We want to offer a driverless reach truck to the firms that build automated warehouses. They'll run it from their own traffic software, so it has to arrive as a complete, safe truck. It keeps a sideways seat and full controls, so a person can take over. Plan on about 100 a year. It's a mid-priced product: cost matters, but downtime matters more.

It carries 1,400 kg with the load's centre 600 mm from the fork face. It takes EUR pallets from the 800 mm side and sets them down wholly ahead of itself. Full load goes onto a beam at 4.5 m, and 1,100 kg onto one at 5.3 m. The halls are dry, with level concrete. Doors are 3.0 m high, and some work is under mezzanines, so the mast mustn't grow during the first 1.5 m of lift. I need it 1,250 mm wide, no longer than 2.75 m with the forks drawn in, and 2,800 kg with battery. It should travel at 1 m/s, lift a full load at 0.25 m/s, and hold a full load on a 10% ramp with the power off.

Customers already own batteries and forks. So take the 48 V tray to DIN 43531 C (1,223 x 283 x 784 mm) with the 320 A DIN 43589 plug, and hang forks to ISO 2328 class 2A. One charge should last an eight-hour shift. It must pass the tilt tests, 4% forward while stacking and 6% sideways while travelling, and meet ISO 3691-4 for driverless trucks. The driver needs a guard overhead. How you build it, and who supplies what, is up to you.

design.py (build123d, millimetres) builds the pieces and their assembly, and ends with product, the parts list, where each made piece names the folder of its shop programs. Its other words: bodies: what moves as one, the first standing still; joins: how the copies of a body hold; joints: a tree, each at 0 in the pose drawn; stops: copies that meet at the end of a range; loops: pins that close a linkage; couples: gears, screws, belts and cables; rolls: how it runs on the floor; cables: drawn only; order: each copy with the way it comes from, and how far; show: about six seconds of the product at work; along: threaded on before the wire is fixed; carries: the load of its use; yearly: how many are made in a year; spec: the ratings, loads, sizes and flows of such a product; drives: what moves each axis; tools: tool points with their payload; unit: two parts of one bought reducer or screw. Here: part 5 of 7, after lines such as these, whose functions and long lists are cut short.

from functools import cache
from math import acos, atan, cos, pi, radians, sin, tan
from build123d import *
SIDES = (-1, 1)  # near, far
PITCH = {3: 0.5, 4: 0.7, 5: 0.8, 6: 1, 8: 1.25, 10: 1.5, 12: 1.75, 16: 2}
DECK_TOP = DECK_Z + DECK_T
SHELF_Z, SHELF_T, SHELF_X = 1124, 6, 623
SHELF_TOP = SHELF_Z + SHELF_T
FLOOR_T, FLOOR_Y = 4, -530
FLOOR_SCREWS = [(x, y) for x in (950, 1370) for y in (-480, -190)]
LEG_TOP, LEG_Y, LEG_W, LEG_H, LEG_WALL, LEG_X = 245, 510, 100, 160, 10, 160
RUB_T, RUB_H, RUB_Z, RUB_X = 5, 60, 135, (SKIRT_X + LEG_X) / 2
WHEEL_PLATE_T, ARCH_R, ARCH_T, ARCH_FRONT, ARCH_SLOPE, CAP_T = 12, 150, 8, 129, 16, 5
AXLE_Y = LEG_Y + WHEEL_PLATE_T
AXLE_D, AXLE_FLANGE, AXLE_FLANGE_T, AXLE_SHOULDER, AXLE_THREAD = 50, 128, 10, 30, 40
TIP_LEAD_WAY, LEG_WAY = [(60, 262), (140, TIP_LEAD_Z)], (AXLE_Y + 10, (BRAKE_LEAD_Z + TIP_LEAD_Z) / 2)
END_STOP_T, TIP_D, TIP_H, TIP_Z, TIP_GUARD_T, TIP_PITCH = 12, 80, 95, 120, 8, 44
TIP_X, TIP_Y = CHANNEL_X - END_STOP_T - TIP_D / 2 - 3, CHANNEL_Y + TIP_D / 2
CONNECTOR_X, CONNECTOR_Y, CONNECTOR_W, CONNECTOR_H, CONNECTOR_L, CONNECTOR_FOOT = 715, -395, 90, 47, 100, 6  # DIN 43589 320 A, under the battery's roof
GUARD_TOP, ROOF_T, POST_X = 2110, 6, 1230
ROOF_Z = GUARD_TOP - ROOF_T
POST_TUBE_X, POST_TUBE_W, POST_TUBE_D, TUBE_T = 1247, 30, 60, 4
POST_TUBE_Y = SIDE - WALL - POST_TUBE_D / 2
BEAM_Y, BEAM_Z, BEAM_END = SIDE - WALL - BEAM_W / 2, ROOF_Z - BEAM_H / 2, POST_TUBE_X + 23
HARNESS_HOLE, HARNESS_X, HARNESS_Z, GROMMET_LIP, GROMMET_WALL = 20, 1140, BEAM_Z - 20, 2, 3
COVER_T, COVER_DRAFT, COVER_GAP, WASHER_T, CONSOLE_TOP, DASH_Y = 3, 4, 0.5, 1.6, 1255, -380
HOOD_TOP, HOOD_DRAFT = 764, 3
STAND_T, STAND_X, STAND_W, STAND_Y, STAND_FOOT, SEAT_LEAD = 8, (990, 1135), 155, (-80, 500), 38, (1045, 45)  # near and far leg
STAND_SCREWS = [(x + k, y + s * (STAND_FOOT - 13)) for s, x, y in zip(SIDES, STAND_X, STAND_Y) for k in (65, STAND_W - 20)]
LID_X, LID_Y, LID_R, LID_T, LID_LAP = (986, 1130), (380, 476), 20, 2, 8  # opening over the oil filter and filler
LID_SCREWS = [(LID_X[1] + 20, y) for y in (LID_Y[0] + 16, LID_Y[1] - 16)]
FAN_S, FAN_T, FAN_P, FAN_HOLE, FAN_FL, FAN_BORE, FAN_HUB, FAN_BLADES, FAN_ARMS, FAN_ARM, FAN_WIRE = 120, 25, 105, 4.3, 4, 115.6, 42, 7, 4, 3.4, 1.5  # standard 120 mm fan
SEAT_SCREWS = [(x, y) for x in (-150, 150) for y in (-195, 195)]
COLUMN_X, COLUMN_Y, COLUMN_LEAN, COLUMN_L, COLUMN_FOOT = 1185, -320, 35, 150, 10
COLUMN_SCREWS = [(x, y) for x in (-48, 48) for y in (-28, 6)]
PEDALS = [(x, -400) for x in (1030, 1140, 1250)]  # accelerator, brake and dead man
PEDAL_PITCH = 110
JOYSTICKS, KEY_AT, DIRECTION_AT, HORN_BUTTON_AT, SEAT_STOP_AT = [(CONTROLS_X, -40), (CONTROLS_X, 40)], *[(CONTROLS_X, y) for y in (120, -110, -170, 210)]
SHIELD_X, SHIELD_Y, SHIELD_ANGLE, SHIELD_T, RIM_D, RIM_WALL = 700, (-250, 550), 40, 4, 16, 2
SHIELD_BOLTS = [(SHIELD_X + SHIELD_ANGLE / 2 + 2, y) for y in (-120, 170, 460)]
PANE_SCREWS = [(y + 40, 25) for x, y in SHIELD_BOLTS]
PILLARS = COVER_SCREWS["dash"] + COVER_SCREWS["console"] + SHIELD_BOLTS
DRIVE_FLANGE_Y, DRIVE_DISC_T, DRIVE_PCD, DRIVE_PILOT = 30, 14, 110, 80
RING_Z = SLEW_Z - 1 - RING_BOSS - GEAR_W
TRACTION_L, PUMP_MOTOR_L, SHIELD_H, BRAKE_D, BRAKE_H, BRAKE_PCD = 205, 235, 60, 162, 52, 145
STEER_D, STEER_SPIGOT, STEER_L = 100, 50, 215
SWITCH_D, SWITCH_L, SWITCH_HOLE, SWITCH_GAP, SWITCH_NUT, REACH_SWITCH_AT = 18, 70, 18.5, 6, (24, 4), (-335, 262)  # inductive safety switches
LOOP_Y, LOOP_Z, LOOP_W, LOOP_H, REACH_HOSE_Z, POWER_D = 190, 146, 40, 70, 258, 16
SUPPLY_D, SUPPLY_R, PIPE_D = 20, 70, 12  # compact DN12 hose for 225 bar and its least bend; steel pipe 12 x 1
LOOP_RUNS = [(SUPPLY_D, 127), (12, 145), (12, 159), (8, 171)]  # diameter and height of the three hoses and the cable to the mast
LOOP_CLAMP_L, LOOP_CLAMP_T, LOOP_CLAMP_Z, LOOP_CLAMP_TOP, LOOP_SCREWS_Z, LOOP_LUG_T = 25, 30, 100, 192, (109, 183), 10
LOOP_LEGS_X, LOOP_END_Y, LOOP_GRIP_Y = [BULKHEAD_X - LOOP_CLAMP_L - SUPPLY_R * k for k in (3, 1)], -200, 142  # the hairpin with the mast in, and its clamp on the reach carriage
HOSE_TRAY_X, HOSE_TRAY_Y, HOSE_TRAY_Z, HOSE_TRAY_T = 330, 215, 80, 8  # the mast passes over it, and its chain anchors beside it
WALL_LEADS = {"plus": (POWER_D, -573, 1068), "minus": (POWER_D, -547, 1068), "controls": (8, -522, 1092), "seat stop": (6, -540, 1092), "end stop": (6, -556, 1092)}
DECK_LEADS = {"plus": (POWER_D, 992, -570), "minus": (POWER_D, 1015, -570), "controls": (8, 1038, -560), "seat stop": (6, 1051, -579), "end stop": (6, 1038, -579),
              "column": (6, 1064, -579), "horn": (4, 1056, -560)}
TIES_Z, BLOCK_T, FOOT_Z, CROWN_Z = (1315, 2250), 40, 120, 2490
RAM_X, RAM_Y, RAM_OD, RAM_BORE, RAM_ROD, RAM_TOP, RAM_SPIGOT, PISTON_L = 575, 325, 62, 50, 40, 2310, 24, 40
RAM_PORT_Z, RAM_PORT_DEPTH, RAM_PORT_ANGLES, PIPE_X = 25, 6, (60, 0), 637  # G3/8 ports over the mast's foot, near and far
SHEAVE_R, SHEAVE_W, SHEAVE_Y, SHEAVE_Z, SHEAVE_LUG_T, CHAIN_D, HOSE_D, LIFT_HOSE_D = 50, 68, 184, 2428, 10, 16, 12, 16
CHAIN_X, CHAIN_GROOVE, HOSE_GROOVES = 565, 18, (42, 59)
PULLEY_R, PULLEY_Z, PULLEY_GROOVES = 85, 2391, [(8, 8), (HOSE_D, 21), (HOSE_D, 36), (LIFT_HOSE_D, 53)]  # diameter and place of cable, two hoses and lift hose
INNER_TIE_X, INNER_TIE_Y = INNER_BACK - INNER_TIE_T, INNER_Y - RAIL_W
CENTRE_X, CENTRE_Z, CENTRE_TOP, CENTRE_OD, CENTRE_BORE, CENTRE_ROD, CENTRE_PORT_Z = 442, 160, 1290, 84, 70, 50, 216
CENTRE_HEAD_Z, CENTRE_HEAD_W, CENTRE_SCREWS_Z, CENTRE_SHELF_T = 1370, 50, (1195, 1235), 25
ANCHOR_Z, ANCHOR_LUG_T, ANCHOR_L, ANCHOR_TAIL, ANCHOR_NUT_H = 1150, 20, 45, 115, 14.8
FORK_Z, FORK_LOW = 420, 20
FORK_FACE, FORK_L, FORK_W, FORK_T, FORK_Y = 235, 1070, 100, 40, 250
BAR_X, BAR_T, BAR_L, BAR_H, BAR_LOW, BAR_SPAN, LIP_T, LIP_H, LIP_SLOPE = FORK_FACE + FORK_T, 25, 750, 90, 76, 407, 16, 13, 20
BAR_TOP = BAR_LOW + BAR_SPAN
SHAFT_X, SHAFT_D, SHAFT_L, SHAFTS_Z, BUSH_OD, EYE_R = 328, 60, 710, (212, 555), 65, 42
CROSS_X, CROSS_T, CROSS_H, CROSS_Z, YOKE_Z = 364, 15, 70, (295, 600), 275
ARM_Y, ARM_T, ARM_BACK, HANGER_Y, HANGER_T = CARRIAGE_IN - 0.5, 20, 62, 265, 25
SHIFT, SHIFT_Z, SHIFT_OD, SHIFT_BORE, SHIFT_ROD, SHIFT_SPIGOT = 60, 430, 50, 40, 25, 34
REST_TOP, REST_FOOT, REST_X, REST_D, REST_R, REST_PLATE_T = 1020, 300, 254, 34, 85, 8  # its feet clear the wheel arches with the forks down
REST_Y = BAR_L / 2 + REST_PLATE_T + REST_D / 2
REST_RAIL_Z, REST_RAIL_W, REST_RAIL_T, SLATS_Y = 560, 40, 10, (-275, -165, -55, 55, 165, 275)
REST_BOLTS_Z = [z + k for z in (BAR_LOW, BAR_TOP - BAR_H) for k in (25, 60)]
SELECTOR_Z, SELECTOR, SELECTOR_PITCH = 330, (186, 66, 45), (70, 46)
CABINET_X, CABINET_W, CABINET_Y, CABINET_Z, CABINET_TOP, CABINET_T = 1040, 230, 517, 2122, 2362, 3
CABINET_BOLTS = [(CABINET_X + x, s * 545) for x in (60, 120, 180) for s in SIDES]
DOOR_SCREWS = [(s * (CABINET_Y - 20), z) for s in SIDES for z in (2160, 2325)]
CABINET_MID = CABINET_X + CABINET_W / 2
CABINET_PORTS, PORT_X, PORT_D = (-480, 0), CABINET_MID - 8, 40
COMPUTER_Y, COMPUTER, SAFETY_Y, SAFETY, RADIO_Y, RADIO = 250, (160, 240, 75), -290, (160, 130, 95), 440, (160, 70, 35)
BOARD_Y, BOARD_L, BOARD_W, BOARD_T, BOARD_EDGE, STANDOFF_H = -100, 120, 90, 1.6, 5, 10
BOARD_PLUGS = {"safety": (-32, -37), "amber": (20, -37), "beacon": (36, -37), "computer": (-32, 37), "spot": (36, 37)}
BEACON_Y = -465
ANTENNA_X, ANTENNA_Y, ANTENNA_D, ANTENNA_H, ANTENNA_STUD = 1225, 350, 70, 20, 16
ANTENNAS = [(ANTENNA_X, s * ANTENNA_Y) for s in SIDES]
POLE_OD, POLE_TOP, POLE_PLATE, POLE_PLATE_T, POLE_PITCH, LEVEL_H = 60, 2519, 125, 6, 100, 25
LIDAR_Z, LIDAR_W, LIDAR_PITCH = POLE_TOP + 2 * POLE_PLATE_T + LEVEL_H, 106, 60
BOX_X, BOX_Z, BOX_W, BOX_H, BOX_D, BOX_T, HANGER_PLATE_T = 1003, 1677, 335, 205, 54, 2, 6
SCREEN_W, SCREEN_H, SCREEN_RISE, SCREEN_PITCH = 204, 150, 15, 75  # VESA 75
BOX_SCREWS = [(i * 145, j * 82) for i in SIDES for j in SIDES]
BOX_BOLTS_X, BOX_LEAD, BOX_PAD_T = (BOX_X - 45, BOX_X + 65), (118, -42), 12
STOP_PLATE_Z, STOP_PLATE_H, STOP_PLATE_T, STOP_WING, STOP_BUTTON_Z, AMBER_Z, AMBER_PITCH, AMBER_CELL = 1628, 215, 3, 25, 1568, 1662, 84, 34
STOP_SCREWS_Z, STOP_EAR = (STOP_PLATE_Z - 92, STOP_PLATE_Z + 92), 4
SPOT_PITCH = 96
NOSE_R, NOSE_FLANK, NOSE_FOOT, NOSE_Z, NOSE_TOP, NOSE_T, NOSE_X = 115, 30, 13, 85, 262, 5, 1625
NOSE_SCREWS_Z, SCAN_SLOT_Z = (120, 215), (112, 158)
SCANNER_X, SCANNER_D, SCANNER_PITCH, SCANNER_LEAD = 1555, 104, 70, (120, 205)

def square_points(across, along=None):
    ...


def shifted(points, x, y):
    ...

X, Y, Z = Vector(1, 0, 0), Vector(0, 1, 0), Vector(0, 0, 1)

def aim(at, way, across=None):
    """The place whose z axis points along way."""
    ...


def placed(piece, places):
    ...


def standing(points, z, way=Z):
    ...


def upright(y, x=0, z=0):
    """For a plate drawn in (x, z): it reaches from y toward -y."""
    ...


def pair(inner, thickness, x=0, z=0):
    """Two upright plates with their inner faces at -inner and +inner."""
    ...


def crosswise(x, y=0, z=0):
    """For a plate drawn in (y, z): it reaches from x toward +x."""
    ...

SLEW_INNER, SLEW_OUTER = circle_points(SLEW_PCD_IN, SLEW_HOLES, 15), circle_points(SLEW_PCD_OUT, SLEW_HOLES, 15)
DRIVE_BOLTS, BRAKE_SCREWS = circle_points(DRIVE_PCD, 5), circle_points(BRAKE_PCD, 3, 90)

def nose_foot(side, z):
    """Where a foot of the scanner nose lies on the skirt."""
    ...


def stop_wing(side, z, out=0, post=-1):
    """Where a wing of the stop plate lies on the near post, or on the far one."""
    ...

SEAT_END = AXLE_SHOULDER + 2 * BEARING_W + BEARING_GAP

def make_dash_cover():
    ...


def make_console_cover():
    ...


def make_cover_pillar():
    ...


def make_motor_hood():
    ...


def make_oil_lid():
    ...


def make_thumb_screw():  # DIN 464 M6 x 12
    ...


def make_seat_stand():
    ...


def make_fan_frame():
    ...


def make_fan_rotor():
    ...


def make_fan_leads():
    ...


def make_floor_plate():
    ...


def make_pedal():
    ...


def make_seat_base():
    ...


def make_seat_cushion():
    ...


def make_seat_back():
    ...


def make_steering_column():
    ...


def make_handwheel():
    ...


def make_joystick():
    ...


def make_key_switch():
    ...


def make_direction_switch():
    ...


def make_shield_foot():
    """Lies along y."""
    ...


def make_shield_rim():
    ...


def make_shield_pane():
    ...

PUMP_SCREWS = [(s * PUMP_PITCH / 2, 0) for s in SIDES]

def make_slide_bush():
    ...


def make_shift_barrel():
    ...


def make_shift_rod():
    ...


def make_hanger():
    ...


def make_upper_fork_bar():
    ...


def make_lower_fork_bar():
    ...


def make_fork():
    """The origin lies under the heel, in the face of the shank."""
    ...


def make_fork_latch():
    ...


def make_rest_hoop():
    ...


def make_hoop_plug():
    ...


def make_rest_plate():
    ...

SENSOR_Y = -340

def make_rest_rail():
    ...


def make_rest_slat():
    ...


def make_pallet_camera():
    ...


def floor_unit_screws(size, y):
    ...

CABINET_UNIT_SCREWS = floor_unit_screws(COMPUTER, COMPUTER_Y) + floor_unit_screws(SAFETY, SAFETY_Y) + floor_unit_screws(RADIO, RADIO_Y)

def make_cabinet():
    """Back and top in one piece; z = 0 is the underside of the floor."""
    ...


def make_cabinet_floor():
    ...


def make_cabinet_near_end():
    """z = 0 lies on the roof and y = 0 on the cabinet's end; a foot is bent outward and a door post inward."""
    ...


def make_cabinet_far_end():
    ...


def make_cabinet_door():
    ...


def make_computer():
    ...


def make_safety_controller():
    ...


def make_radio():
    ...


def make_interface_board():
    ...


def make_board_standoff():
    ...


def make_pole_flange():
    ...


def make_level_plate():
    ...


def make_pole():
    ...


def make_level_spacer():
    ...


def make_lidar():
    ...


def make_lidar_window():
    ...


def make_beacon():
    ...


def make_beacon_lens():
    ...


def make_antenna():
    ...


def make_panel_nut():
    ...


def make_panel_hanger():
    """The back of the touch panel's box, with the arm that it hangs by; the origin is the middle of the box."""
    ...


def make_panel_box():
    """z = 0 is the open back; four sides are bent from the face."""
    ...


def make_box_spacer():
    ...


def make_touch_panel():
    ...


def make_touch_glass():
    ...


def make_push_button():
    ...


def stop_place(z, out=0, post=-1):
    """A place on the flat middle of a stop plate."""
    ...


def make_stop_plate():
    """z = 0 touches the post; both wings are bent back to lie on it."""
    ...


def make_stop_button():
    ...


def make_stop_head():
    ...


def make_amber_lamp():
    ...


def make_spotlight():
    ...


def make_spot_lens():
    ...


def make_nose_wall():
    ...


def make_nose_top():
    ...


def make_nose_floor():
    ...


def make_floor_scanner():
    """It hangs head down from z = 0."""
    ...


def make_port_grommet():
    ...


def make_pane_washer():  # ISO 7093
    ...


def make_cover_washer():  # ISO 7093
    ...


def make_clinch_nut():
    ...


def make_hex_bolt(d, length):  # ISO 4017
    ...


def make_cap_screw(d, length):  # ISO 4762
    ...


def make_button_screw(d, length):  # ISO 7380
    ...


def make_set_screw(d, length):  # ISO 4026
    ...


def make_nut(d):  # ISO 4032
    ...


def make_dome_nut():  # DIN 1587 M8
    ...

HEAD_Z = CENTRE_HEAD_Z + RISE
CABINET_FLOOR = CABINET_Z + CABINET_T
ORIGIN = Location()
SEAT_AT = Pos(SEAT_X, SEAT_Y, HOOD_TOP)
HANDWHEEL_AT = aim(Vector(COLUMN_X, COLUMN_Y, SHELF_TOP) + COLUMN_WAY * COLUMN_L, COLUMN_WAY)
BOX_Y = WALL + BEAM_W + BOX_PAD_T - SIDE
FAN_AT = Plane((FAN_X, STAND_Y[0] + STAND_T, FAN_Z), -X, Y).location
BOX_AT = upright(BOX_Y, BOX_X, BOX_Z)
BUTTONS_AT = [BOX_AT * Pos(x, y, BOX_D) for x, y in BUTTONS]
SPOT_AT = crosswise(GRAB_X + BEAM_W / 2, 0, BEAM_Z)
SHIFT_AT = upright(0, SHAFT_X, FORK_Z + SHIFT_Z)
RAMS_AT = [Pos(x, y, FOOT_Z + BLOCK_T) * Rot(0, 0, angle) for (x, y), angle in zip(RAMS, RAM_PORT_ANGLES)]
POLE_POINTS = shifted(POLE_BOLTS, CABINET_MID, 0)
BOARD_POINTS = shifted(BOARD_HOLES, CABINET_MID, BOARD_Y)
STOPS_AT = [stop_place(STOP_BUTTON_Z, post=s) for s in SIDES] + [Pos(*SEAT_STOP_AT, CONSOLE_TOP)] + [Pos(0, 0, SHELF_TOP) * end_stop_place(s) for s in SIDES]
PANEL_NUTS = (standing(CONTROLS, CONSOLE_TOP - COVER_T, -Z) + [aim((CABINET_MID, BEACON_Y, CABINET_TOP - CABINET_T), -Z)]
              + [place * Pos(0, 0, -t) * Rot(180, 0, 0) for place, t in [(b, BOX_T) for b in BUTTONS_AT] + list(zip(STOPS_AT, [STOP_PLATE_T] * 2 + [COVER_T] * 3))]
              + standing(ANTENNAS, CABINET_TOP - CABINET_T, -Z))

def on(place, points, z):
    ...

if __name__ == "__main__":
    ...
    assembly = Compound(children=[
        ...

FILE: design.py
        *placed(make_set_screw(10, 20), [aim((SHAFT_X, s * (ARM_Y - ARM_T / 2), FORK_Z + z + k * (SHAFT_D / 2 + 15)), Z * k) for z, k in zip(SHAFTS_Z, SIDES) for s in SIDES]),  # Arm screw
        SHIFT_AT * make_shift_barrel(),  # Shift barrel-1
        SHIFT_AT * make_shift_rod(),  # Shift rod-1
        *placed(make_hex_bolt(12, 45), [aim((SHAFT_X, s * (HANGER_Y + HANGER_T), FORK_Z + SHIFT_Z), Y * s) for s in SIDES]),  # Shift bolt
        *placed(make_hanger(), pair(HANGER_Y, HANGER_T, 0, FORK_Z)),  # Hanger
        *placed(make_slide_bush(), [place for z in SHAFTS_Z for place in pair(HANGER_Y, HANGER_T, SHAFT_X, FORK_Z + z)]),  # Slide bush
        crosswise(BAR_X, 0, FORK_Z + BAR_TOP - BAR_H) * make_upper_fork_bar(),  # Upper fork bar-1
        crosswise(BAR_X, 0, FORK_Z + BAR_LOW) * make_lower_fork_bar(),  # Lower fork bar-1
        *placed(make_fork(), [Pos(FORK_FACE, s * FORK_Y, FORK_Z) for s in SIDES]),  # Fork
        *placed(make_fork_latch(), [Pos(BAR_X + LIP_T / 2, s * FORK_Y, FORK_Z + BAR_TOP + 25) for s in SIDES]),  # Fork latch
        crosswise(REST_X, 0, FORK_Z) * make_rest_hoop(),  # Rest hoop-1
        *placed(make_hoop_plug(), standing([(REST_X, s * REST_Y) for s in SIDES], FORK_Z + REST_FOOT, -Z)),  # Hoop plug
        *placed(make_rest_plate(), pair(BAR_L / 2, REST_PLATE_T, 0, FORK_Z)),  # Rest plate
        Pos(REST_X + 1, 0, FORK_Z + REST_RAIL_Z) * make_rest_rail(),  # Rest rail-1
        *placed(make_rest_slat(), [upright(y + REST_PLATE_T / 2, REST_X, FORK_Z + REST_RAIL_Z + REST_RAIL_T) for y in SLATS_Y]),  # Rest slat
        *placed(make_hex_bolt(10, 25), [aim((BAR_X + BAR_T / 2, s * (BAR_L / 2 + REST_PLATE_T), FORK_Z + z), Y * s) for s in SIDES for z in REST_BOLTS_Z]),  # Rest bolt
        Pos(REST_X + 1, SENSOR_Y, FORK_Z + REST_RAIL_Z + REST_RAIL_T) * make_pallet_camera(),  # Pallet camera-1
        *placed(make_cap_screw(5, 20), standing([(REST_X + 1, SENSOR_Y + s * 18) for s in SIDES], FORK_Z + REST_RAIL_Z, -Z)),  # Camera screw
        # Cab
        Pos(0, 0, DECK_TOP) * make_seat_stand(),  # Seat stand-1
        *placed(make_hex_bolt(8, 20), standing(STAND_SCREWS, DECK_TOP + STAND_T)),  # Stand bolt
        FAN_AT * make_fan_frame(),  # Fan frame-1
        FAN_AT * make_fan_rotor(),  # Fan rotor-1
        FAN_AT * make_fan_leads(),  # Fan leads-1
        *placed(make_cap_screw(4, 10), on(FAN_AT, square_points(FAN_P), FAN_FL)),  # Fan screw
        Pos(0, 0, DECK_TOP) * make_motor_hood(),  # Motor hood-1
        Pos(0, 0, HOOD_TOP) * make_oil_lid(),  # Oil lid-1
        *placed(make_thumb_screw(), standing(LID_SCREWS, HOOD_TOP + LID_T)),  # Thumb screw
        SEAT_AT * make_seat_base(),  # Seat base-1
        SEAT_AT * make_seat_cushion(),  # Seat cushion-1
        SEAT_AT * make_seat_back(),  # Seat back-1
        *placed(make_hex_bolt(8, 20), on(SEAT_AT, SEAT_SCREWS, 6)),  # Seat bolt
        Pos(0, 0, DECK_TOP) * make_floor_plate(),  # Floor plate-1
        *placed(make_button_screw(6, 16), standing(FLOOR_SCREWS, DECK_TOP + FLOOR_T)),  # Floor screw
        *placed(make_pedal(), standing(PEDALS, DECK_TOP + FLOOR_T)),  # Pedal
        *placed(make_cap_screw(6, 16), standing([(x, y + s * PEDAL_PITCH / 2) for x, y in PEDALS for s in SIDES], DECK_TOP, -Z)),  # Pedal screw
        Pos(0, 0, SHELF_TOP) * make_dash_cover(),  # Dash cover-1
        Pos(0, 0, SHELF_TOP) * make_console_cover(),  # Console cover-1
        *placed(make_cover_pillar(), standing(PILLARS, SHELF_TOP)),  # Cover pillar
        *placed(make_cover_washer(), standing(PILLARS[:4], CONSOLE_TOP)),  # Cover washer
        *placed(make_button_screw(6, 12), standing(PILLARS[:4], CONSOLE_TOP + WASHER_T)),  # Cover screw
        *placed(make_joystick(), standing(JOYSTICKS, CONSOLE_TOP)),  # Joystick
        Pos(*KEY_AT, CONSOLE_TOP) * make_key_switch(),  # Key switch-1
        Pos(*DIRECTION_AT, CONSOLE_TOP) * make_direction_switch(),  # Direction switch-1
        Pos(*HORN_BUTTON_AT, CONSOLE_TOP) * make_push_button(),  # Horn button-1
        Pos(SHIELD_X, 0, CONSOLE_TOP) * make_shield_foot(),  # Shield foot-1
        crosswise(SHIELD_X - RIM_D / 2, 0, CONSOLE_TOP) * make_shield_rim(),  # Shield rim-1
        crosswise(SHIELD_X + SHIELD_T, 0, CONSOLE_TOP) * make_shield_pane(),  # Shield pane-1
        *placed(make_pane_washer(), on(crosswise(SHIELD_X + 2 * SHIELD_T, 0, CONSOLE_TOP), PANE_SCREWS, 0)),  # Pane washer
        *placed(make_button_screw(4, 10), on(crosswise(SHIELD_X + 2 * SHIELD_T, 0, CONSOLE_TOP), PANE_SCREWS, 1)),  # Pane screw
        *placed(make_button_screw(6, 16), standing(SHIELD_BOLTS, CONSOLE_TOP + SHIELD_T)),  # Shield screw
        Pos(COLUMN_X, COLUMN_Y, SHELF_TOP) * make_steering_column(),  # Steering column-1
        HANDWHEEL_AT * make_handwheel(),  # Handwheel-1
        *placed(make_cap_screw(6, 16), on(Pos(COLUMN_X, COLUMN_Y), COLUMN_SCREWS, SHELF_TOP + COLUMN_FOOT)),  # Column screw
        # Self-driving kit
        Pos(0, 0, CABINET_Z) * make_cabinet(),  # Cabinet-1
        Pos(0, 0, CABINET_Z) * make_cabinet_floor(),  # Cabinet floor-1
        Pos(0, -CABINET_Y, GUARD_TOP) * make_cabinet_near_end(),  # Cabinet near end-1
        Pos(0, CABINET_Y, GUARD_TOP) * make_cabinet_far_end(),  # Cabinet far end-1
        *placed(make_port_grommet(), standing([(PORT_X, y) for y in CABINET_PORTS], CABINET_FLOOR)),  # Port grommet
        *placed(make_clinch_nut(), [crosswise(CABINET_X + CABINET_T, y, z) for y, z in DOOR_SCREWS]),  # Clinch nut
        crosswise(CABINET_X - BOX_T) * make_cabinet_door(),  # Cabinet door-1
        *placed(make_button_screw(4, 8), [aim((CABINET_X - BOX_T, y, z), -X) for y, z in DOOR_SCREWS]),  # Door screw
        *placed(make_hex_bolt(8, 16), standing(CABINET_BOLTS, ROOF_Z, -Z)),  # Cabinet bolt
        *placed(make_dome_nut(), standing(CABINET_BOLTS, GUARD_TOP + CABINET_T)),  # Cabinet nut
        Pos(CABINET_MID, COMPUTER_Y, CABINET_FLOOR) * make_computer(),  # Computer-1
        Pos(CABINET_MID, SAFETY_Y, CABINET_FLOOR) * make_safety_controller(),  # Safety controller-1
        Pos(CABINET_MID, RADIO_Y, CABINET_FLOOR) * make_radio(),  # Radio-1
        *placed(make_button_screw(5, 12), standing(CABINET_UNIT_SCREWS, CABINET_Z, -Z)),  # Cabinet screw
        *placed(make_board_standoff(), standing(BOARD_POINTS, CABINET_FLOOR)),  # Board standoff
        Pos(CABINET_MID, BOARD_Y, CABINET_FLOOR + STANDOFF_H) * make_interface_board(),  # Interface board-1
        *placed(make_button_screw(3, 6), standing(BOARD_POINTS, CABINET_FLOOR + STANDOFF_H + BOARD_T)),  # Board screw
        *placed(make_pole_flange(), [Pos(CABINET_MID, 0, z) for z in (CABINET_TOP, POLE_TOP)]),  # Pole flange
        Pos(CABINET_MID, 0, CABINET_TOP + POLE_PLATE_T) * make_pole(),  # Pole-1
        *placed(make_hex_bolt(8, 20), standing(POLE_POINTS, CABINET_TOP + POLE_PLATE_T)),  # Pole bolt
        *placed(make_nut(8), standing(POLE_POINTS, CABINET_TOP - CABINET_T, -Z) + standing(POLE_POINTS, POLE_TOP, -Z)),  # Pole nut
        *placed(make_level_spacer(), standing(POLE_POINTS, POLE_TOP + POLE_PLATE_T)),  # Level spacer
        Pos(CABINET_MID, 0, LIDAR_Z - POLE_PLATE_T) * make_level_plate(),  # Level plate-1
        *placed(make_hex_bolt(8, 45), standing(POLE_POINTS, LIDAR_Z)),  # Level bolt
        Pos(CABINET_MID, 0, LIDAR_Z) * make_lidar(),  # Lidar-1
        Pos(CABINET_MID, 0, LIDAR_Z) * make_lidar_window(),  # Lidar window-1
        *placed(make_cap_screw(5, 16), standing(shifted(square_points(LIDAR_PITCH), CABINET_MID, 0), LIDAR_Z - POLE_PLATE_T, -Z)),  # Lidar screw
        Pos(CABINET_MID, BEACON_Y, CABINET_TOP) * make_beacon(),  # Beacon-1
        Pos(CABINET_MID, BEACON_Y, CABINET_TOP) * make_beacon_lens(),  # Beacon lens-1
        *placed(make_antenna(), standing(ANTENNAS, CABINET_TOP)),  # Antenna
        BOX_AT * Pos(0, 0, -HANGER_PLATE_T) * make_panel_hanger(),  # Panel hanger-1
        *placed(make_hex_bolt(8, 16), [aim((x, BOX_Y + HANGER_PLATE_T, BEAM_Z), Y) for x in BOX_BOLTS_X]),  # Hanger bolt
        BOX_AT * make_panel_box(),  # Panel box-1
        *placed(make_box_spacer(), on(BOX_AT, BOX_SCREWS, 0)),  # Box spacer
        *placed(make_cap_screw(5, 60), on(BOX_AT, BOX_SCREWS, BOX_D)),  # Box screw
        BOX_AT * Pos(0, SCREEN_RISE) * make_touch_panel(),  # Touch panel-1
        BOX_AT * Pos(0, SCREEN_RISE) * make_touch_glass(),  # Touch glass-1
        *placed(make_button_screw(4, 12), [place * Rot(180, 0, 0) for place in on(BOX_AT * Pos(0, SCREEN_RISE), square_points(SCREEN_PITCH), -HANGER_PLATE_T)]),  # Panel screw
        BUTTONS_AT[0] * make_push_button(),  # Halt button-1
        BUTTONS_AT[1] * make_push_button(),  # Start button-1
        BUTTONS_AT[2] * make_push_button(),  # Reset button-1
        BUTTONS_AT[3] * make_push_button(),  # Mode button-1
        *placed(make_panel_nut(), PANEL_NUTS),  # Panel nut
        *placed(make_stop_plate(), [stop_wing(0, STOP_PLATE_Z, post=post) for post in SIDES]),  # Stop plate
        *placed(make_button_screw(4, 8), [stop_wing(s, z, STOP_PLATE_T, post) for post in SIDES for s in SIDES for z in STOP_SCREWS_Z]),  # Stop plate screw
        *placed(make_stop_button(), STOPS_AT),  # Stop button
        *placed(make_stop_head(), STOPS_AT),  # Stop head
        *placed(make_amber_lamp(), [stop_place(AMBER_Z, post=post) for post in SIDES]),  # Amber lamp
        *placed(make_cap_screw(3, 10), [stop_place(AMBER_Z + s * AMBER_PITCH / 2, 7, post) for post in SIDES for s in SIDES]),  # Lamp screw
        SPOT_AT * make_spotlight(),  # Spotlight-1
        SPOT_AT * make_spot_lens(),  # Spot lens-1
        *placed(make_cap_screw(4, 10), on(SPOT_AT, [(s * SPOT_PITCH / 2, 0) for s in SIDES], 4)),  # Spot screw
        ORIGIN * make_nose_wall(),  # Nose wall-1
        Pos(0, 0, NOSE_TOP - NOSE_T) * make_nose_top(),  # Nose top-1
        Pos(0, 0, NOSE_Z) * make_nose_floor(),  # Nose floor-1
        *placed(make_button_screw(8, 16), [nose_foot(s, z) * Pos(0, 0, NOSE_T) for s in SIDES for z in NOSE_SCREWS_Z]),  # Nose screw
        Pos(SCANNER_X, 0, NOSE_TOP - NOSE_T) * make_floor_scanner(),  # Floor scanner-1
        *placed(make_button_screw(5, 12), standing([(SCANNER_X, s * SCANNER_PITCH / 2) for s in SIDES], NOSE_TOP)),  # Scanner screw
    ])


# ---------------------------------------------------------------- product

GREY, DARK, RED, MOULDED = "#353942 paint", "#1c1d22 paint", "#ea4214 paint", "#32363f plastic"
SLEWING = "bolted crossed roller bearing 160 x 295 x 35, both rings counterbored, static 173 kN"
GEARBOX = "spur and bevel wheel gearbox 19.9:1, 1,200 N m, 2,000 kg wheel load, with a steel dog sleeve as its input coupling"
DRIVE_WHEEL = "polyurethane drive wheel 343 x 135, five bolts"
TRACTION = "AC traction motor 48 V 6 kW, 24 N m rated, 55 N m peak, with quadrature and temperature sensors and a two-channel safety encoder"
BRAKE = "spring-applied brake 50 N m, 24 V, bore 25"
WHEEL_BRAKE = "spring-applied load wheel brake 150 N m, 24 V to release, 206 x 43, with a floating lined disc"
STEERING = "steering motor 48 V 0.6 kW, 2.6 N m, with 40:1 planetary gearbox"
PUMP_MOTOR = "AC pump motor 48 V 12 kW"
REACH_CYLINDER = "hydraulic cylinder 50/30 x 500, eye ends for 25 mm pins, 180 bar, with stroke sensor"
SIDE_RAM = "hydraulic lift cylinder 50/40 x 2000, single-acting, hose-burst valve, 180 bar, with stroke sensor"
CENTRE_RAM = "hydraulic free-lift cylinder 70/50 x 930, single-acting, hose-burst valve, 180 bar, with stroke sensor"
TILT_CYLINDER = "hydraulic tilt cylinder 40/25 x 38, 180 bar, with stroke sensor"
SHIFT_CYLINDER = "hydraulic through-rod cylinder 40/25 x 120, 180 bar, with stroke sensor"
SHEAVE = "chain and hose sheave 100 x 68 on a roller bearing, bore 30"
CHAIN_SHEAVE = "leaf chain sheave 100 x 36 on a roller bearing, bore 30"
HOSE_PULLEY = "four-groove hose pulley 170 x 68 on a roller bearing, bore 30"
SEAT = "suspension seat with seat switch"
HANDWHEEL = "steer-by-wire handwheel 200 with column and angle sensor"
LIDAR = "navigation laser scanner 24 V, 360 degrees"
BEACON = "LED signal tower 24 V 3 W, three colours, 22 mm mount"
TOUCH_PANEL = "7 inch touch panel 24 V 8 W"
STOP_BUTTON = "mushroom stop switch with yellow disc 60, 22 mm mount, latching, 2 NC"
SPOTLIGHT = "blue LED warning spotlight 24 V 6 W"
FAN = "axial fan 120 x 120 x 25, 24 V, 135 m3/h"


def made(material, finish, **more):
    return {"material": material, "finish": finish, **more}


def steel(finish):
    return made("structural steel S355", finish)


def mild(finish):
    return made("mild steel S235", finish)


def sheet(finish):
    return made("steel DC01", finish)


def bought(name, finish, grams, **more):
    return {"bought": name, "finish": finish, "grams": grams, **more}


def rubber(name, grams):
    return bought(name, "black rubber", grams, material="rubber NBR")


def thread(d, start, end, male=False, pitch=None):
    return {"male": male, "d": d, "pitch": pitch or PITCH[d], "from": list(start), "to": list(end)}


def tapped(d, points, z, depth):
    return [thread(d, (x, y, z), (x, y, z + depth)) for x, y in points]


def floor_threads(size):
    return tapped(5, shifted(floor_unit_screws(size, 0), -CABINET_MID, 0), 0, 12)


def push_button(colour):
    return bought(f"{colour} push button 22 mm, 1 NO", f"{colour} plastic", 25, threads=[thread(22, (0, 0, 0), (0, 0, -16), True, 1.5)])


def copies(name, last=1, first=1):
    return [f"{name}-{k}" for k in range(first, last + 1)]


def joined(how, *pairs):
    return [[a, b, how] for a, b in pairs]


def put(names, way, travel):
    return {"put": names, "from": list(way), "travel": travel}


def lead(names, *path):
    return {"put": names, "path": [list(move) for move in path]}


def outward(place):
    return Vector(*[round(v, 4) for v in Plane(place).z_dir])


def anchor_steps(k, *way_in):
    """An anchor goes through its plate with the lock nut on it."""
    return [{"group": f"anchor {k}", "steps": [{"put": [f"Chain anchor-{k}"]}, put([f"Anchor lock nut-{k}"], -Z, ANCHOR_TAIL + 5)]},
            lead([f"@anchor {k}"], *(way_in or [(0, 0, ANCHOR_TAIL + 5)])), put([f"Anchor nut-{k}"], -Z, 100)]


def stop_station_steps(side, post, k):
    way = outward(STOPS_AT[k - 1])
    return [
        {"group": f"{side} stop station", "steps": [
            {"put": [f"Stop plate-{k}"]},
            put([f"Stop button-{k}", f"Stop head-{k}"], way, 65),
            put([f"Panel nut-{k + 10}"], -way, 50),
            put([f"Amber lamp-{k}"], way, 25),
            put(copies("Lamp screw", 2 * k, 2 * k - 1), way, 20),
        ]},
        put([f"@{side} stop station"], way, 140),
        *[put(copies("Stop plate screw", 4 * k + s - 1, 4 * k + s - 2), outward(stop_wing(s, 0, post=post)), 20) for s in SIDES],
    ]


def joint(name, kind, carrier, body, at, axis, limits=None, **more):
    return {"name": name, "type": kind, "on": carrier, "moves": body, "at": list(at), "axis": list(axis), **({"range": list(limits)} if limits else {}), **more}


PIECES = {
    "Bulkhead": steel(GREY),
    "Belly plate": steel(GREY),
    "Deck": steel(GREY),
    "Rib": steel(GREY),
    "Counterweight": mild(GREY),
    "Far counterweight": mild(GREY),
    "Flank weight": mild(GREY),
    "Hose tray": steel(GREY),
    "Skirt": mild(GREY),
    "Near side panel": mild(RED),
    "End panel": mild(RED),
    "Far side panel": mild(RED),
    "Near post": mild(GREY),
    "Far post": mild(GREY),
    "Seat trim": mild(GREY),
    "Leg tube": steel(GREY),
    "Leg cap": mild(GREY),
    "Reach channel": steel(GREY),
    "Rub strip": mild(GREY),
    "Wheel plate": steel(GREY),
    "Wheel arch": mild(GREY),
    "Arch cheek": mild(GREY),
    "Battery bearer": steel(GREY),
    "Bearer cap": mild(GREY),
    "Battery pad": mild(GREY),
    "Battery cheek": mild(GREY),
    "Far battery cheek": mild(GREY),
    "Battery keeper": mild(GREY),
    "Battery roof": mild(GREY),
    "Dash shelf": steel(GREY),
    "Cylinder lug": steel(GREY),
    "Post tube": steel(GREY),
    "Grab tube": steel(GREY),
    "Side beam": steel(GREY),
    "Far side beam": steel(GREY),
    "Beam cap": mild(GREY),
    "Beam pad": mild(GREY),
    "Rear beam": steel(GREY),
    "Front beam": steel(GREY),
    "Roof bar": steel(GREY),
    "Roof plate": steel(GREY),
    "Beam plug": rubber("ribbed rubber tube plug 100 x 50 x 4", 55),
    "Cable grommet": rubber("push-in rubber grommet for a 20 hole, bore 16", 1.2),
    "Loop grommet": rubber("slit rubber hose grommet 40 x 70, four ways", 50),
    "Wall grommet": rubber("slit rubber cable grommet 84 x 52, five ways", 90),
    "Leg grommet": rubber("slit rubber cable grommet 44 x 10, two ways", 3),
    "Deck grommet": rubber("slit rubber cable grommet 100 x 44, seven ways", 90),
    "Reach stop": steel(GREY),
    "Reach stop screw": {"bought": "ISO4762 M10x30"},
    "Tip guard": mild(GREY),
    "Tip scanner": bought("compact safety laser scanner 24 V, 270 degrees, two-channel output", "black plastic", 400, threads=tapped(5, [(0, s * TIP_PITCH / 2) for s in SIDES], TIP_H, -12)),
    "Tip screw": {"bought": "ISO7380 M5x16"},
    "Contact edge": bought("self-adhesive foam safety bumper 58 x 30 x 1075, two-channel, trips at 3 and gives 20 more", "#353942 plastic", 750, material="rubber EPDM on foam"),
    "Corner edge": bought("self-adhesive foam safety bumper 58 x 24 x 365, curved to the corner, two-channel, trips at 3 and gives 15 more", "#353942 plastic", 200, material="rubber EPDM on foam"),
    "Stub axle": made("alloy steel 42CrMo4", "blackened steel", threads=[thread(AXLE_THREAD, (0, 0, SEAT_END + 2), (0, 0, SEAT_END + 12), True, 1.5)]),
    "Axle screw": {"bought": "ISO4762 M10x20"},
    "Wheel brake": bought(WHEEL_BRAKE, "zinc steel", 4600),
    "Wheel brake disc": bought(WHEEL_BRAKE, "black plastic", 480, material="steel with linings"),
    "Wheel brake screw": {"bought": "ISO4762 M6x45"},
    "Drive pin": {"bought": "ISO2338 10x30"},
    "Wheel centre": made("mild steel S235", DARK),
    "Load tyre": bought("press-on Vulkollan polyurethane tyre 285 x 100 on a steel band, bore 245, 2,400 kg at 6 km/h", "#8c6a48 plastic", 4100, material="polyurethane on steel"),
    "Wheel bearing inner": bought("ball bearing 6210-2RS, 50 x 90 x 20", "steel", 240),
    "Wheel bearing outer": bought("ball bearing 6210-2RS, 50 x 90 x 20", "steel", 220),
    "Bearing spacer": made("mild steel S235", "blackened steel"),
    "Axle nut": bought("self-locking shaft nut KM8, M40 x 1.5", "steel", 85, threads=[thread(AXLE_THREAD, (0, 0, 0), (0, 0, 9), False, 1.5)]),
    "Hub cap": rubber("rubber-covered sealing end cap 90 x 12", 25),
    "Slewing outer ring": bought(SLEWING, "ground steel", 6546),
    "Slewing inner ring": bought(SLEWING, "ground steel", 4854),
    "Slewing screw": {"bought": "ISO4762 M10x40"},
    "Ring gear screw": {"bought": "ISO4762 M10x70"},
    "Ring gear": made("steel C45", "blackened steel"),
    "Gearbox": bought(GEARBOX, "black paint", 24000, material="cast iron", threads=tapped(10, SLEW_INNER, RING_Z, -22)),
    "Taper cup": bought(GEARBOX, "ground steel", 200),
    "Gearbox seal": bought(GEARBOX, "black rubber", 15, material="rubber NBR"),
    "Gearbox input": bought(GEARBOX, "steel", 1200),
    "Input coupling": bought(GEARBOX, "steel", 200),
    "Gearbox layshaft": bought(GEARBOX, "steel", 4500),

    "Gearbox output": bought(GEARBOX, "steel", 9500, threads=tapped(12, DRIVE_BOLTS, DRIVE_FLANGE_Y + 14, -18)),
    "Drive rim": bought(DRIVE_WHEEL, "black paint", 14000, material="steel"),
    "Drive tyre": bought(DRIVE_WHEEL, "#b9774a plastic", 4800, material="polyurethane"),
    "Wheel bolt": {"bought": "ISO4017 M12x30"},
    "Traction motor": bought(TRACTION, "black paint", 24000),
    "Traction shield": bought(TRACTION, "aluminium", 2600, material="aluminium", threads=tapped(6, BRAKE_SCREWS, SHIELD_H, -14)),
    "Traction rotor": bought(TRACTION, "steel", 11500),
    "Motor bolt": {"bought": "ISO4017 M10x30"},
    "Brake": bought(BRAKE, "zinc steel", 3800),
    "Brake disc": bought(BRAKE, "black plastic", 415, material="steel hub with linings"),
    "Brake screw": {"bought": "ISO4762 M6x55"},
    "Steering motor": bought(STEERING, "aluminium", 6200, threads=tapped(4, square_points(50)[::3], STEER_L, -12)),
    "Steering shaft": bought(STEERING, "steel", 2400),
    "Steering pinion": made("case-hardening steel 16MnCr5", "blackened steel"),
    "Pinion key": bought("parallel key DIN 6885 B 8 x 7 x 28", "steel", 12),
    "Steering screw": {"bought": "ISO4762 M8x25"},
    "Steering encoder": bought("two-channel multi-turn absolute safety encoder, CANopen Safety, 24 V", "black plastic", 180),
    "Encoder screw": {"bought": "ISO4762 M4x12"},
    "Pump motor": bought(PUMP_MOTOR, "black paint", 42000, threads=tapped(10, PUMP_SCREWS, 0, 20)),
    "Pump shield": bought(PUMP_MOTOR, "aluminium", 2600, material="aluminium"),
    "Rubber mount": bought("bonded rubber mount 32 x 15 with steel sleeve for M10", "black rubber", 35, material="rubber on steel"),
    "Mount bolt": {"bought": "ISO4017 M10x45"},
    "Gear pump": bought("hydraulic gear pump 16 cm3, 200 bar, SAE A two-bolt flange", "aluminium", 3600),
    "Pump bolt": {"bought": "ISO4017 M10x25"},
    "Oil tank": made("HDPE", "black plastic"),
    "Filter grommet": rubber("tank grommet for a 55 hole in a 5 wall", 7),
    "Spigot grommet": rubber("tank grommet for a 30 hole in a 5 wall", 4),
    "Return filter": bought("tank-top return filter 40 l/min, barbed stem 50, with an outlet tube 25 x 1.5", "aluminium", 1000),
    "Filler cap": bought("filler neck with breather cap and dipstick, barbed stem 25", "red plastic", 60, material="PA6"),
    "Suction spigot": bought("suction strainer with hose spigot DN19, barbed stem 50", "black plastic", 55, material="PA6"),
    "Valve block": bought("hydraulic valve block, 4 sections, 24 V proportional solenoids, 180 bar main relief, 125 bar lift relief, lock valves, monitored safety lock valve with hand lowering, CAN terminal box",
                          "zinc steel", 13600),
    "Valve screw": {"bought": "ISO4762 M8x25"},
    "Inverter": bought("AC motor inverter 48 V 450 A peak, CAN, with two-channel safe torque off", "aluminium", 4200),
    "Inverter screw": {"bought": "ISO4762 M6x25"},
    "Truck controller": bought("vehicle controller 24 V, CAN, fused outputs, with a terminal strip for the safety circuits", "black plastic", 900),
    "Contactor": bought("line contactor 48 V 400 A with 24 V coil and mirror contact", "black plastic", 1100),
    "Main fuse": bought("fuse holder with 300 A main fuse", "white plastic", 300),
    "Fuse box": bought("fuse holder with 50 A steering fuse and 30 A control fuse", "white plastic", 220),
    "Horn": bought("electric disc horn 24 V 2 A, 90 across", "black paint", 300),
    "Safety module": bought("safe input and output module 24 V 12 A with speed monitor, two force-guided relays in series on each output, CANopen Safety", "yellow plastic", 850),
    "Safety switch": bought("inductive safety switch M18 x 1 x 70, 24 V, two-channel, range 8", "steel", 70, threads=[thread(SWITCH_D, (0, 0, 0), (0, 0, -SWITCH_L), True, 1)]),
    "Switch nut": bought("sensor nut M18 x 1, 24 across flats", "steel", 8, threads=[thread(SWITCH_D, (0, 0, 0), (0, 0, SWITCH_NUT[1]), False, 1)]),
    "Steering amplifier": bought("steering servo amplifier 48 V 50 A, CAN", "black plastic", 1300),
    "Converter": bought("isolated DC converter 48 V to 24 V 25 A", "aluminium", 1600),
    "Unit screw": {"bought": "ISO4762 M6x16"},
    "Tray end": mild(RED),
    "Tray wall": mild(DARK),
    "Tray floor": mild(DARK),
    "Draw lug": mild(DARK),
    "Cell": bought("lead-acid traction cell 3 PzS 420, 2 V 420 Ah", "grey plastic", 25000, material="lead in PP"),
    "Cell link": bought("insulated cell connector 70 mm2 x 89", "black plastic", 150, material="copper"),
    "Row link": bought("insulated cell connector 70 mm2 x 66", "black plastic", 125, material="copper"),
    "Battery plug": bought("battery plug DIN 43589, 48 V 320 A, with grip", "black plastic", 520),
    "Battery socket": bought("battery connector socket DIN 43589, 48 V 320 A", "black plastic", 430),
    "Socket screw": {"bought": "ISO4762 M6x60"},
    "Battery stop": mild(GREY),
    "Stop bolt": {"bought": "ISO4017 M10x20"},
    "Reach plate": steel(GREY),
    "Reach deck": steel(GREY),
    "Mast ledge": steel(GREY),
    "Battery carrier": steel(GREY),
    "Rod lug": steel(GREY),
    "Reach stub": steel(GREY),
    "Reach roller": bought("combined roller bearing 123 x 37, bore 60, 110 kN, side roller set by shims", "steel", 2600),
    "Reach barrel": bought(REACH_CYLINDER, "black paint", 5846, material="steel"),
    "Reach rod": bought(REACH_CYLINDER, "chrome", 4359, material="steel, hard chromed"),
    "Reach pin": made("alloy steel 42CrMo4", "blackened steel"),
    "Buffer": bought("rubber buffer 30 x 20 with an M8 steel stud", "black rubber", 30, material="rubber NR", threads=[thread(8, (0, 0, 0), (0, 0, -END_STOP_T), True)]),
    "Mast manifold": bought("hydraulic manifold G1/2 and G3/8 with 24 V solenoid sequence valve, return check valve, lift pressure sensor and junction box", "aluminium", 5600),
    "Manifold screw": {"bought": "ISO4762 M6x16"},
    "Clamp lug": mild(GREY),
    "Loop clamp": bought("split hose clamp, four ways: 20, 12, 12 and 8", "black plastic", 65, material="PA6"),
    "Loop screw": {"bought": "ISO4762 M6x40"},
    "Outer rail": steel(GREY),
    "Hatch plug": steel(GREY),
    "Mast foot": steel(GREY),
    "Switch lug": mild(GREY),
    "Mast tie": steel(GREY),
    "Head plate": steel(GREY),
    "Head tie": steel(GREY),
    "Mast shim": made("stainless steel 304", "steel"),
    "Mast bolt": {"bought": "ISO4017 M12x40"},
    "Mast dowel": {"bought": "ISO2338 16x40"},
    "Side ram": bought(SIDE_RAM, GREY, 18500, threads=tapped(10, [(0, 0)], -BLOCK_T, 25)),
    "Side ram rod": bought(SIDE_RAM, "chrome", 16000, threads=tapped(10, [(0, 0)], CROWN_Z - FOOT_Z, -25)),
    "Large washer": bought("large washer ISO 7093 10.5 x 30 x 2.5", "zinc steel", 12),
    "Ram bolt": {"bought": "ISO4017 M10x20"},
    "Tie screw": {"bought": "ISO4017 M10x45"},
    "Near stage rail": steel(GREY),
    "Far stage rail": steel(GREY),
    "Wear plug": made("phosphor bronze", "bronze"),
    "Roller stub": steel(GREY),
    "Combined roller": bought("combined mast roller bearing 107.7 x 31, bore 50, 81 kN, side roller set by shims", "steel", 1800),
    "Rail stop screw": {"bought": "ISO4762 M12x16"},
    "Middle tie": steel(GREY),
    "Crown": steel(GREY),
    "Sheave lug": steel(GREY),
    "Pulley lug": steel(GREY),
    "Stage stop": steel(GREY),
    "Chain sheave hub": bought(CHAIN_SHEAVE, "steel", 420),
    "Chain sheave": bought(CHAIN_SHEAVE, "steel", 1350),
    "Chain pin": made("alloy steel 42CrMo4", "blackened steel"),
    "Hose pulley hub": bought(HOSE_PULLEY, "steel", 800),
    "Hose pulley": bought(HOSE_PULLEY, "black plastic", 1400, material="PA6"),
    "Sheave hub": bought(SHEAVE, "steel", 800),
    "Sheave": bought(SHEAVE, "steel", 2400),
    "Sheave pin": made("alloy steel 42CrMo4", "blackened steel"),
    "Inner foot tie": steel(GREY),
    "Inner waist tie": steel(GREY),
    "Inner top tie": steel(GREY),
    "Ram shelf": steel(GREY),
    "Anchor lug": steel(GREY),
    "Chain bracket": steel(GREY),
    "Bracket bolt": {"bought": "ISO4762 M12x80"},
    "Hose clamp": bought("split hose clamp with foot, four ways: 8, 12, 12 and 16", "black plastic", 45, material="PA6"),
    "Clamp screw": {"bought": "ISO4762 M6x20"},
    "Centre ram": bought(CENTRE_RAM, GREY, 19000, threads=[thread(10, (INNER_TIE_X - CENTRE_X, 0, z - CENTRE_Z), (INNER_TIE_X - CENTRE_X - 22, 0, z - CENTRE_Z)) for z in CENTRE_SCREWS_Z]),
    "Centre ram rod": bought(CENTRE_RAM, "chrome", 14000),
    "Centre ram bolt": {"bought": "ISO10642 M10x30"},
    "Head pin": made("alloy steel 42CrMo4", "blackened steel"),
    "Chain anchor": bought("leaf chain anchor bolt M16 x 115 for BL544", "zinc steel", 330, threads=[thread(16, (0, 0, 0), (0, 0, -ANCHOR_TAIL), True)]),
    "Anchor nut": {"bought": "ISO4032 M16"},
    "Anchor lock nut": {"bought": "ISO4032 M16"},
    "Circlip": bought("shaft circlip DIN 471 25 x 1.2, groove 23.9 x 1.3", "blackened steel", 2, material="spring steel", flexible=True),
    "Sheave circlip": bought("shaft circlip DIN 471 30 x 1.5, groove 28.6 x 1.6", "blackened steel", 3.3, material="spring steel", flexible=True),
    "Carriage cheek": steel(GREY),
    "Chain yoke": steel(GREY),
    "Lower cross bar": steel(GREY),
    "Upper cross bar": steel(GREY),
    "Tilt lug": steel(GREY),
    "Pivot bush": bought("wrapped composite bush 60 x 65 x 20", "bronze", 74),
    "Tilt pin": made("alloy steel 42CrMo4", "blackened steel"),
    "Selector valve": bought("6/2 solenoid selector valve 24 V with load-holding valves and junction box", "zinc steel", 2300),
    "Selector screw": {"bought": "ISO4762 M6x16"},
    "Tilt barrel": bought(TILT_CYLINDER, "black paint", 1500),
    "Tilt rod": bought(TILT_CYLINDER, "chrome", 850),
    "Tilt shaft": made("hardened shaft steel", "ground steel"),
    "Tilt arm": steel(GREY),
    "Arm screw": {"bought": "ISO4026 M10x20"},
    "Shift barrel": bought(SHIFT_CYLINDER, "black paint", 2700),
    "Shift rod": bought(SHIFT_CYLINDER, "chrome", 2300, threads=tapped(12, [(0, 0)], HANGER_Y, -28) + tapped(12, [(0, 0)], -HANGER_Y, 28)),
    "Shift bolt": {"bought": "ISO4017 M12x45"},
    "Hanger": steel(GREY),
    "Slide bush": bought("wrapped composite bush 60 x 65 x 25", "bronze", 92),
    "Upper fork bar": steel(GREY),
    "Lower fork bar": steel(GREY),
    "Fork": bought("forged fork arm ISO 2328 2A, 100 x 40 x 1070, 1,000 kg at 600, with a photoelectric sensor in its tip", DARK, 42500, material="alloy steel 42CrMo4", threads=tapped(12, [(FORK_T + LIP_T / 2, 0)], BAR_TOP, 25)),
    "Fork latch": bought("sprung fork locking pin M12", "zinc steel", 45, threads=[thread(12, (0, 0, 0), (0, 0, -25), True)]),
    "Rest hoop": mild(GREY),
    "Hoop plug": rubber("ribbed rubber tube plug 34 x 3", 6),
    "Rest plate": mild(GREY),
    "Rest rail": mild(GREY),
    "Rest slat": mild(GREY),
    "Rest bolt": {"bought": "ISO4017 M10x25"},
    "Pallet camera": bought("3D pallet camera 24 V", "#3f8f88 paint", 450, threads=tapped(5, [(0, -18), (0, 18)], 0, 12)),
    "Camera screw": {"bought": "ISO4762 M5x20"},
    "Seat stand": mild(GREY),
    "Stand bolt": {"bought": "ISO4017 M8x20"},
    "Fan frame": bought(FAN, "black plastic", 101.5, material="pbt, glass-filled"),
    "Fan rotor": bought(FAN, "dark grey plastic", 70, material="pbt, glass-filled, on a steel ring magnet"),
    "Fan leads": bought(FAN, "red and black plastic", 0.18, material="copper wire in pvc"),
    "Fan screw": {"bought": "ISO4762 M4x10"},
    "Motor hood": made("ABS", MOULDED),
    "Oil lid": sheet(GREY),
    "Thumb screw": bought("knurled thumb screw DIN 464 M6 x 12", "blackened steel", 28, threads=[thread(6, (0, 0, 0), (0, 0, -12), True)]),
    "Seat base": bought(SEAT, "black plastic", 8000, material="steel"),
    "Seat cushion": bought(SEAT, "#101014 plastic", 3500, material="vinyl on a steel pan"),
    "Seat back": bought(SEAT, "#101014 plastic", 4500, material="vinyl on a steel pan"),
    "Seat bolt": {"bought": "ISO4017 M8x20"},
    "Floor plate": made("aluminium 5052-H32", "aluminium"),
    "Floor screw": {"bought": "ISO7380 M6x16"},
    "Pedal": bought("floor pedal with Hall sensor, 5 V", "black plastic", 700, threads=tapped(6, [(0, s * PEDAL_PITCH / 2) for s in SIDES], 0, 15)),
    "Pedal screw": {"bought": "ISO4762 M6x16"},
    "Dash cover": made("ABS", MOULDED),
    "Console cover": made("ABS", MOULDED),
    "Cover pillar": bought("hexagon standoff M6 x 122, male and female", "zinc steel", 135, threads=[thread(6, (0, 0, 0), (0, 0, -SHELF_T), True)] + tapped(6, [(0, 0)], CONSOLE_TOP - SHELF_TOP - COVER_T, -16)),
    "Cover washer": bought("large washer ISO 7093 6.4 x 18 x 1.6", "blackened steel", 3),
    "Cover screw": {"bought": "ISO7380 M6x12"},
    "Joystick": bought("two-axis Hall joystick, 22 mm mount, 5 V", "black plastic", 110, threads=[thread(22, (0, 0, 0), (0, 0, -16), True, 1.5)]),
    "Key switch": bought("sealed ignition key switch M22, off and on, 10 A", "black plastic", 45, threads=[thread(22, (0, 0, 0), (0, 0, -16), True, 1.5)]),
    "Direction switch": bought("three-position selector switch 22 mm: forward, neutral, reverse", "black plastic", 35, threads=[thread(22, (0, 0, 0), (0, 0, -16), True, 1.5)]),
    "Horn button": push_button("black"),
    "Shield foot": mild(GREY),
    "Shield rim": mild(GREY),
    "Shield pane": made("acrylic", "#17181c plastic"),
    "Pane washer": bought("large washer ISO 7093 4.3 x 12 x 1", "blackened steel", 0.8),
    "Pane screw": {"bought": "ISO7380 M4x10"},
    "Shield screw": {"bought": "ISO7380 M6x16"},
    "Steering column": bought(HANDWHEEL, "black plastic", 1400),
    "Handwheel": bought(HANDWHEEL, "black plastic", 600),
    "Column screw": {"bought": "ISO4762 M6x16"},
    "Cabinet": sheet(GREY),
    "Cabinet floor": sheet(GREY),
    "Cabinet near end": sheet(GREY),
    "Cabinet far end": sheet(GREY),
    "Port grommet": rubber("push-in rubber grommet for a 40 hole, bore 36", 2.6),
    "Clinch nut": {"bought": "CLINCH M4"},
    "Cabinet door": sheet(GREY),
    "Door screw": {"bought": "ISO7380 M4x8"},
    "Cabinet bolt": {"bought": "ISO4017 M8x16"},
    "Cabinet nut": {"bought": "DIN1587 M8"},
    "Computer": bought("fanless navigation computer 24 V 40 W", "aluminium", 3200, threads=floor_threads(COMPUTER)),
    "Safety controller": bought("two-channel safety controller 24 V", "yellow plastic", 700, threads=floor_threads(SAFETY)),
    "Radio": bought("industrial WLAN client 24 V", "black plastic", 350, threads=floor_threads(RADIO)),
    "Cabinet screw": {"bought": "ISO7380 M5x12"},
    "Board standoff": bought("hexagon standoff M3 x 10, male and female", "brass", 2, threads=[thread(3, (0, 0, 0), (0, 0, -6), True)] + tapped(3, [(0, 0)], STANDOFF_H, -7)),
    "Interface board": made("FR4", "green plastic"),
    "Board screw": {"bought": "ISO7380 M3x6"},
    "Pole flange": mild(GREY),
    "Pole": mild(GREY),
    "Pole bolt": {"bought": "ISO4017 M8x20"},
    "Pole nut": {"bought": "ISO4032 M8"},
    "Level spacer": bought("spacer sleeve 8.4 x 15 x 25", "zinc steel", 24),
    "Level plate": mild(GREY),
    "Level bolt": {"bought": "ISO4017 M8x45"},
    "Lidar": bought(LIDAR, "#27506b paint", 650, threads=tapped(5, square_points(LIDAR_PITCH), 0, 12)),
    "Lidar window": bought(LIDAR, "#4a1426 plastic", 150),
    "Lidar screw": {"bought": "ISO4762 M5x16"},
    "Beacon": bought(BEACON, "black plastic", 110, threads=[thread(22, (0, 0, 0), (0, 0, -16), True, 1.5)]),
    "Beacon lens": bought(BEACON, "#c98f94 plastic", 50),
    "Antenna": bought("WLAN puck antenna 2.4 and 5 GHz, 22 mm mount", "dark grey plastic", 90, threads=[thread(22, (0, 0, 0), (0, 0, -ANTENNA_STUD), True, 1.5)]),
    "Panel hanger": mild(DARK),
    "Hanger bolt": {"bought": "ISO4017 M8x16"},
    "Panel box": sheet(DARK),
    "Box spacer": bought("spacer sleeve 5.3 x 10 x 52", "aluminium", 8),
    "Box screw": {"bought": "ISO4762 M5x60"},
    "Touch panel": bought(TOUCH_PANEL, "#a9aaad plastic", 700, threads=tapped(4, square_points(SCREEN_PITCH), 0, 10)),
    "Touch glass": bought(TOUCH_PANEL, "white plastic", 60),
    "Panel screw": {"bought": "ISO7380 M4x12"},
    "Halt button": push_button("red"),
    "Start button": push_button("green"),
    "Reset button": push_button("yellow"),
    "Mode button": push_button("white"),
    "Panel nut": bought("panel fixing ring M22 x 1.5", "grey plastic", 4, material="PA6", threads=[thread(22, (0, 0, 0), (0, 0, 6), False, 1.5)]),
    "Stop plate": sheet(GREY),
    "Stop plate screw": {"bought": "ISO7380 M4x8"},
    "Stop button": bought(STOP_BUTTON, "yellow plastic", 45, threads=[thread(22, (0, 0, 0), (0, 0, -16), True, 1.5)]),
    "Stop head": bought(STOP_BUTTON, "red plastic", 14),
    "Amber lamp": bought("amber LED direction lamp 24 V 2 W, 104 x 48", "#f08a1c plastic", 60),
    "Lamp screw": {"bought": "ISO4762 M3x10"},
    "Spotlight": bought(SPOTLIGHT, "black paint", 420),
    "Spot lens": bought(SPOTLIGHT, "#2a46ff plastic", 30),
    "Spot screw": {"bought": "ISO4762 M4x10"},
    "Nose wall": mild(DARK),
    "Nose top": mild(DARK),
    "Nose floor": mild(DARK),
    "Nose screw": {"bought": "ISO7380 M8x16"},
    "Floor scanner": bought("safety laser scanner 24 V, 275 degrees, two-channel output", "black plastic", 1200, threads=tapped(5, [(0, s * SCANNER_PITCH / 2) for s in SIDES], 0, -12)),
    "Scanner screw": {"bought": "ISO7380 M5x12"},
}
for name, entry in PIECES.items():
    if "bought" not in entry:
        entry["folder"] = name.lower().replace(" ", "_")

LOWER_SHAFT, UPPER_SHAFT = ((SHAFT_X, 0, FORK_Z + z) for z in SHAFTS_Z)
DROP = FORK_LOW - FORK_Z
NEAR_FAR = list(zip(("near", "far"), SIDES, (1, 2)))


def cable(d, finish, *way):
    """A run through corners, bent at 3.1 diameters or at a corner's fourth number; a body's name says what carries the corners after it."""
    body, corners, through = "chassis", [], []
    for item in way:
        if isinstance(item, str):
            body = item
        else:
            corners.append((body, Vector(*tuple(item)[:3]), (*item, 3.1 * d)[3]))
    legs = [(b[1] - a[1]).normalized() for a, b in zip(corners, corners[1:])]
    for (body, p, radius), before, after in zip(corners, legs[:1] + legs, legs + legs[-1:]):
        back = radius * tan(radians(before.get_angle(after)) / 2)
        for point, heading in ((p - before * back, before), (p + after * back, after)):
            if not through or (point - Vector(through[-1][1])).length > 0.5:
                through.append([body, [round(v, 1) for v in point], [round(v, 3) for v in heading]])
    return {"d": d, "finish": finish, "through": through}


def over(sheave, across, radius=SHEAVE_R):
    """The corners of a run over a sheave, which it comes up to on the side of across."""
    return [(*(Vector(sheave) + (across * s + Z) * radius), radius) for s in (1, -1)]


def over_crown(side):
    return ["middle", *over((CHAIN_X, side * SHEAVE_Y, SHEAVE_Z), Y * side), "inner"]


def over_pulley(x, z, radius):
    """Up the outer stage from the height z, over the hose pulley, and down to the clamp on the inner stage."""
    return [(x, -PULLEY_R, z, radius), "middle", *over((x, 0, PULLEY_Z), -Y, PULLEY_R), "inner"]


def over_head(y):
    return ["ram head", *over((CENTRE_X, y, HEAD_Z), X), "carriage"]


def to_mast(d, z, port, bend, inlet):
    """From the valve block under the reach cylinder, through the bulkhead, and from clamp to clamp in a hairpin that lies on the tray and opens as the mast reaches out."""
    (front, back), low, r = LOOP_LEGS_X, z - LOOP_RUNS[0][1] + HOSE_TRAY_Z + HOSE_TRAY_T + SUPPLY_D / 2, SUPPLY_R if d == SUPPLY_D else 3.1 * d
    lane, grip = bend[0], LOOP_GRIP_Y + LOOP_CLAMP_L / 2
    run = r * tan(acos(1 - (inlet[0] - front) / (2 * r)) / 2)
    return [(port, VALVE_FACE, HOSE_Z), (port, -245, HOSE_Z, r), (*bend, HOSE_Z, r), (lane, 20, z, r), (lane, LOOP_Y, z, r), (back, LOOP_Y, z, SUPPLY_R), (back, 100, z, r), (back, -20, low, r),
            (back, LOOP_END_Y, low, SUPPLY_R), "reach", (front, LOOP_END_Y, low, SUPPLY_R), (front, -20, low, r), (front, 100, z, r), (front, grip + run, z, r),
            (inlet[0], MANIFOLD_SIDE - run, inlet[1], r), (inlet[0], MANIFOLD_SIDE, inlet[1])]


def ram_port(k, out=RAM_OD / 2 - RAM_PORT_DEPTH):
    return (RAMS_AT[k] * Pos(out, 0, RAM_PORT_Z)).position


def to_drive_bay(y, lane, end):
    """From the safety module over the reach cylinder and through the near rib, as far as y = end."""
    return [(SAFETY_IO_FACE, y, 225), (lane, y, 225), (lane, y, 279), (lane, end, 279)]


def over_ram_head(y, z):
    heel = FORK_Z + SELECTOR_Z + 5
    return [(CENTRE_X + SHEAVE_R, y, z), *over_head(y), (CENTRE_X - SHEAVE_R, y, heel), (CROSS_X, y, heel - 16)]


def in_outrigger(side, k):
    """From the open rear end of a leg tube: to the contact edge, to the wheel brake, or under the arch to the tip scanner."""
    (y, z), slot = OUTRIGGER_LANES[k], LEG_Y + WHEEL_PLATE_T / 2
    ways = ([(RUB_X, y, z), (RUB_X, LEG_Y + LEG_W + RUB_T, z)],
            [(230, y, z), (180, LEG_WAY[0], z), (150, LEG_WAY[0], z), (130, slot, z), (82, slot, z), (72, AXLE_Y, z)],
            [(230, y, z), (180, LEG_WAY[0], z), (150, LEG_WAY[0], z), (130, slot, 230), (75, slot, 255), (48, TIP_Y, 262), (-60, TIP_Y, 251), (TIP_X, TIP_Y, 251), (TIP_X, TIP_Y, TIP_Z + TIP_H)])
    return [(u, side * v, w) for u, v, w in [(1275, y, z), *ways[k]]]


def up_the_post(side, port):
    """Inside a guard post and its side beam, and under the roof bars to a port of the cabinet."""
    return [(POST_TUBE_X, side * POST_TUBE_Y, 410), (POST_TUBE_X, side * BEAM_Y, BEAM_Z), (HARNESS_X, side * (BEAM_Y + 12), HARNESS_Z), (HARNESS_X, port, HARNESS_Z)]


def to_board(plug, z, aside=0):
    x, y = BOARD_PLUGS[plug]
    return [(CABINET_MID + x + aside, BOARD_Y + y, height) for height in (z, BOARD_TOP)]


def behind_stop_plate(z, depth, post):
    return [stop_place(z, -k, post).position for k in (depth, 72)]


def through_deck(name, top, z):
    """Down through the deck's grommet, and to the truck controller at the height z."""
    d, x, y = DECK_LEADS[name]
    return [(x, y, top), (x, y, z), (CONTROLLER_FACE, -562, z)]


def from_socket(name):
    """From the battery socket under the console's leads, through the bulkhead's grommet, and down."""
    x, (d, y, z) = CONTACTS_X[name], WALL_LEADS[name]
    return [(x, CONNECTOR_Y - CONNECTOR_L, CONTACT_Z), (x, y, CONTACT_Z), (x + 90, y, z), (978, y, z)]


def from_console(name, z):
    """Through the bulkhead's grommet to the truck controller."""
    d, y, height = WALL_LEADS[name]
    return [(DECK_LEADS[name][1], y, height), *through_deck(name, height - 80, z)]


HOSE, PIPE, LEAD, PLUS, PHASE, CHAIN = "black rubber", "zinc steel", "dark grey plastic", "red plastic", "orange plastic", "blackened steel"
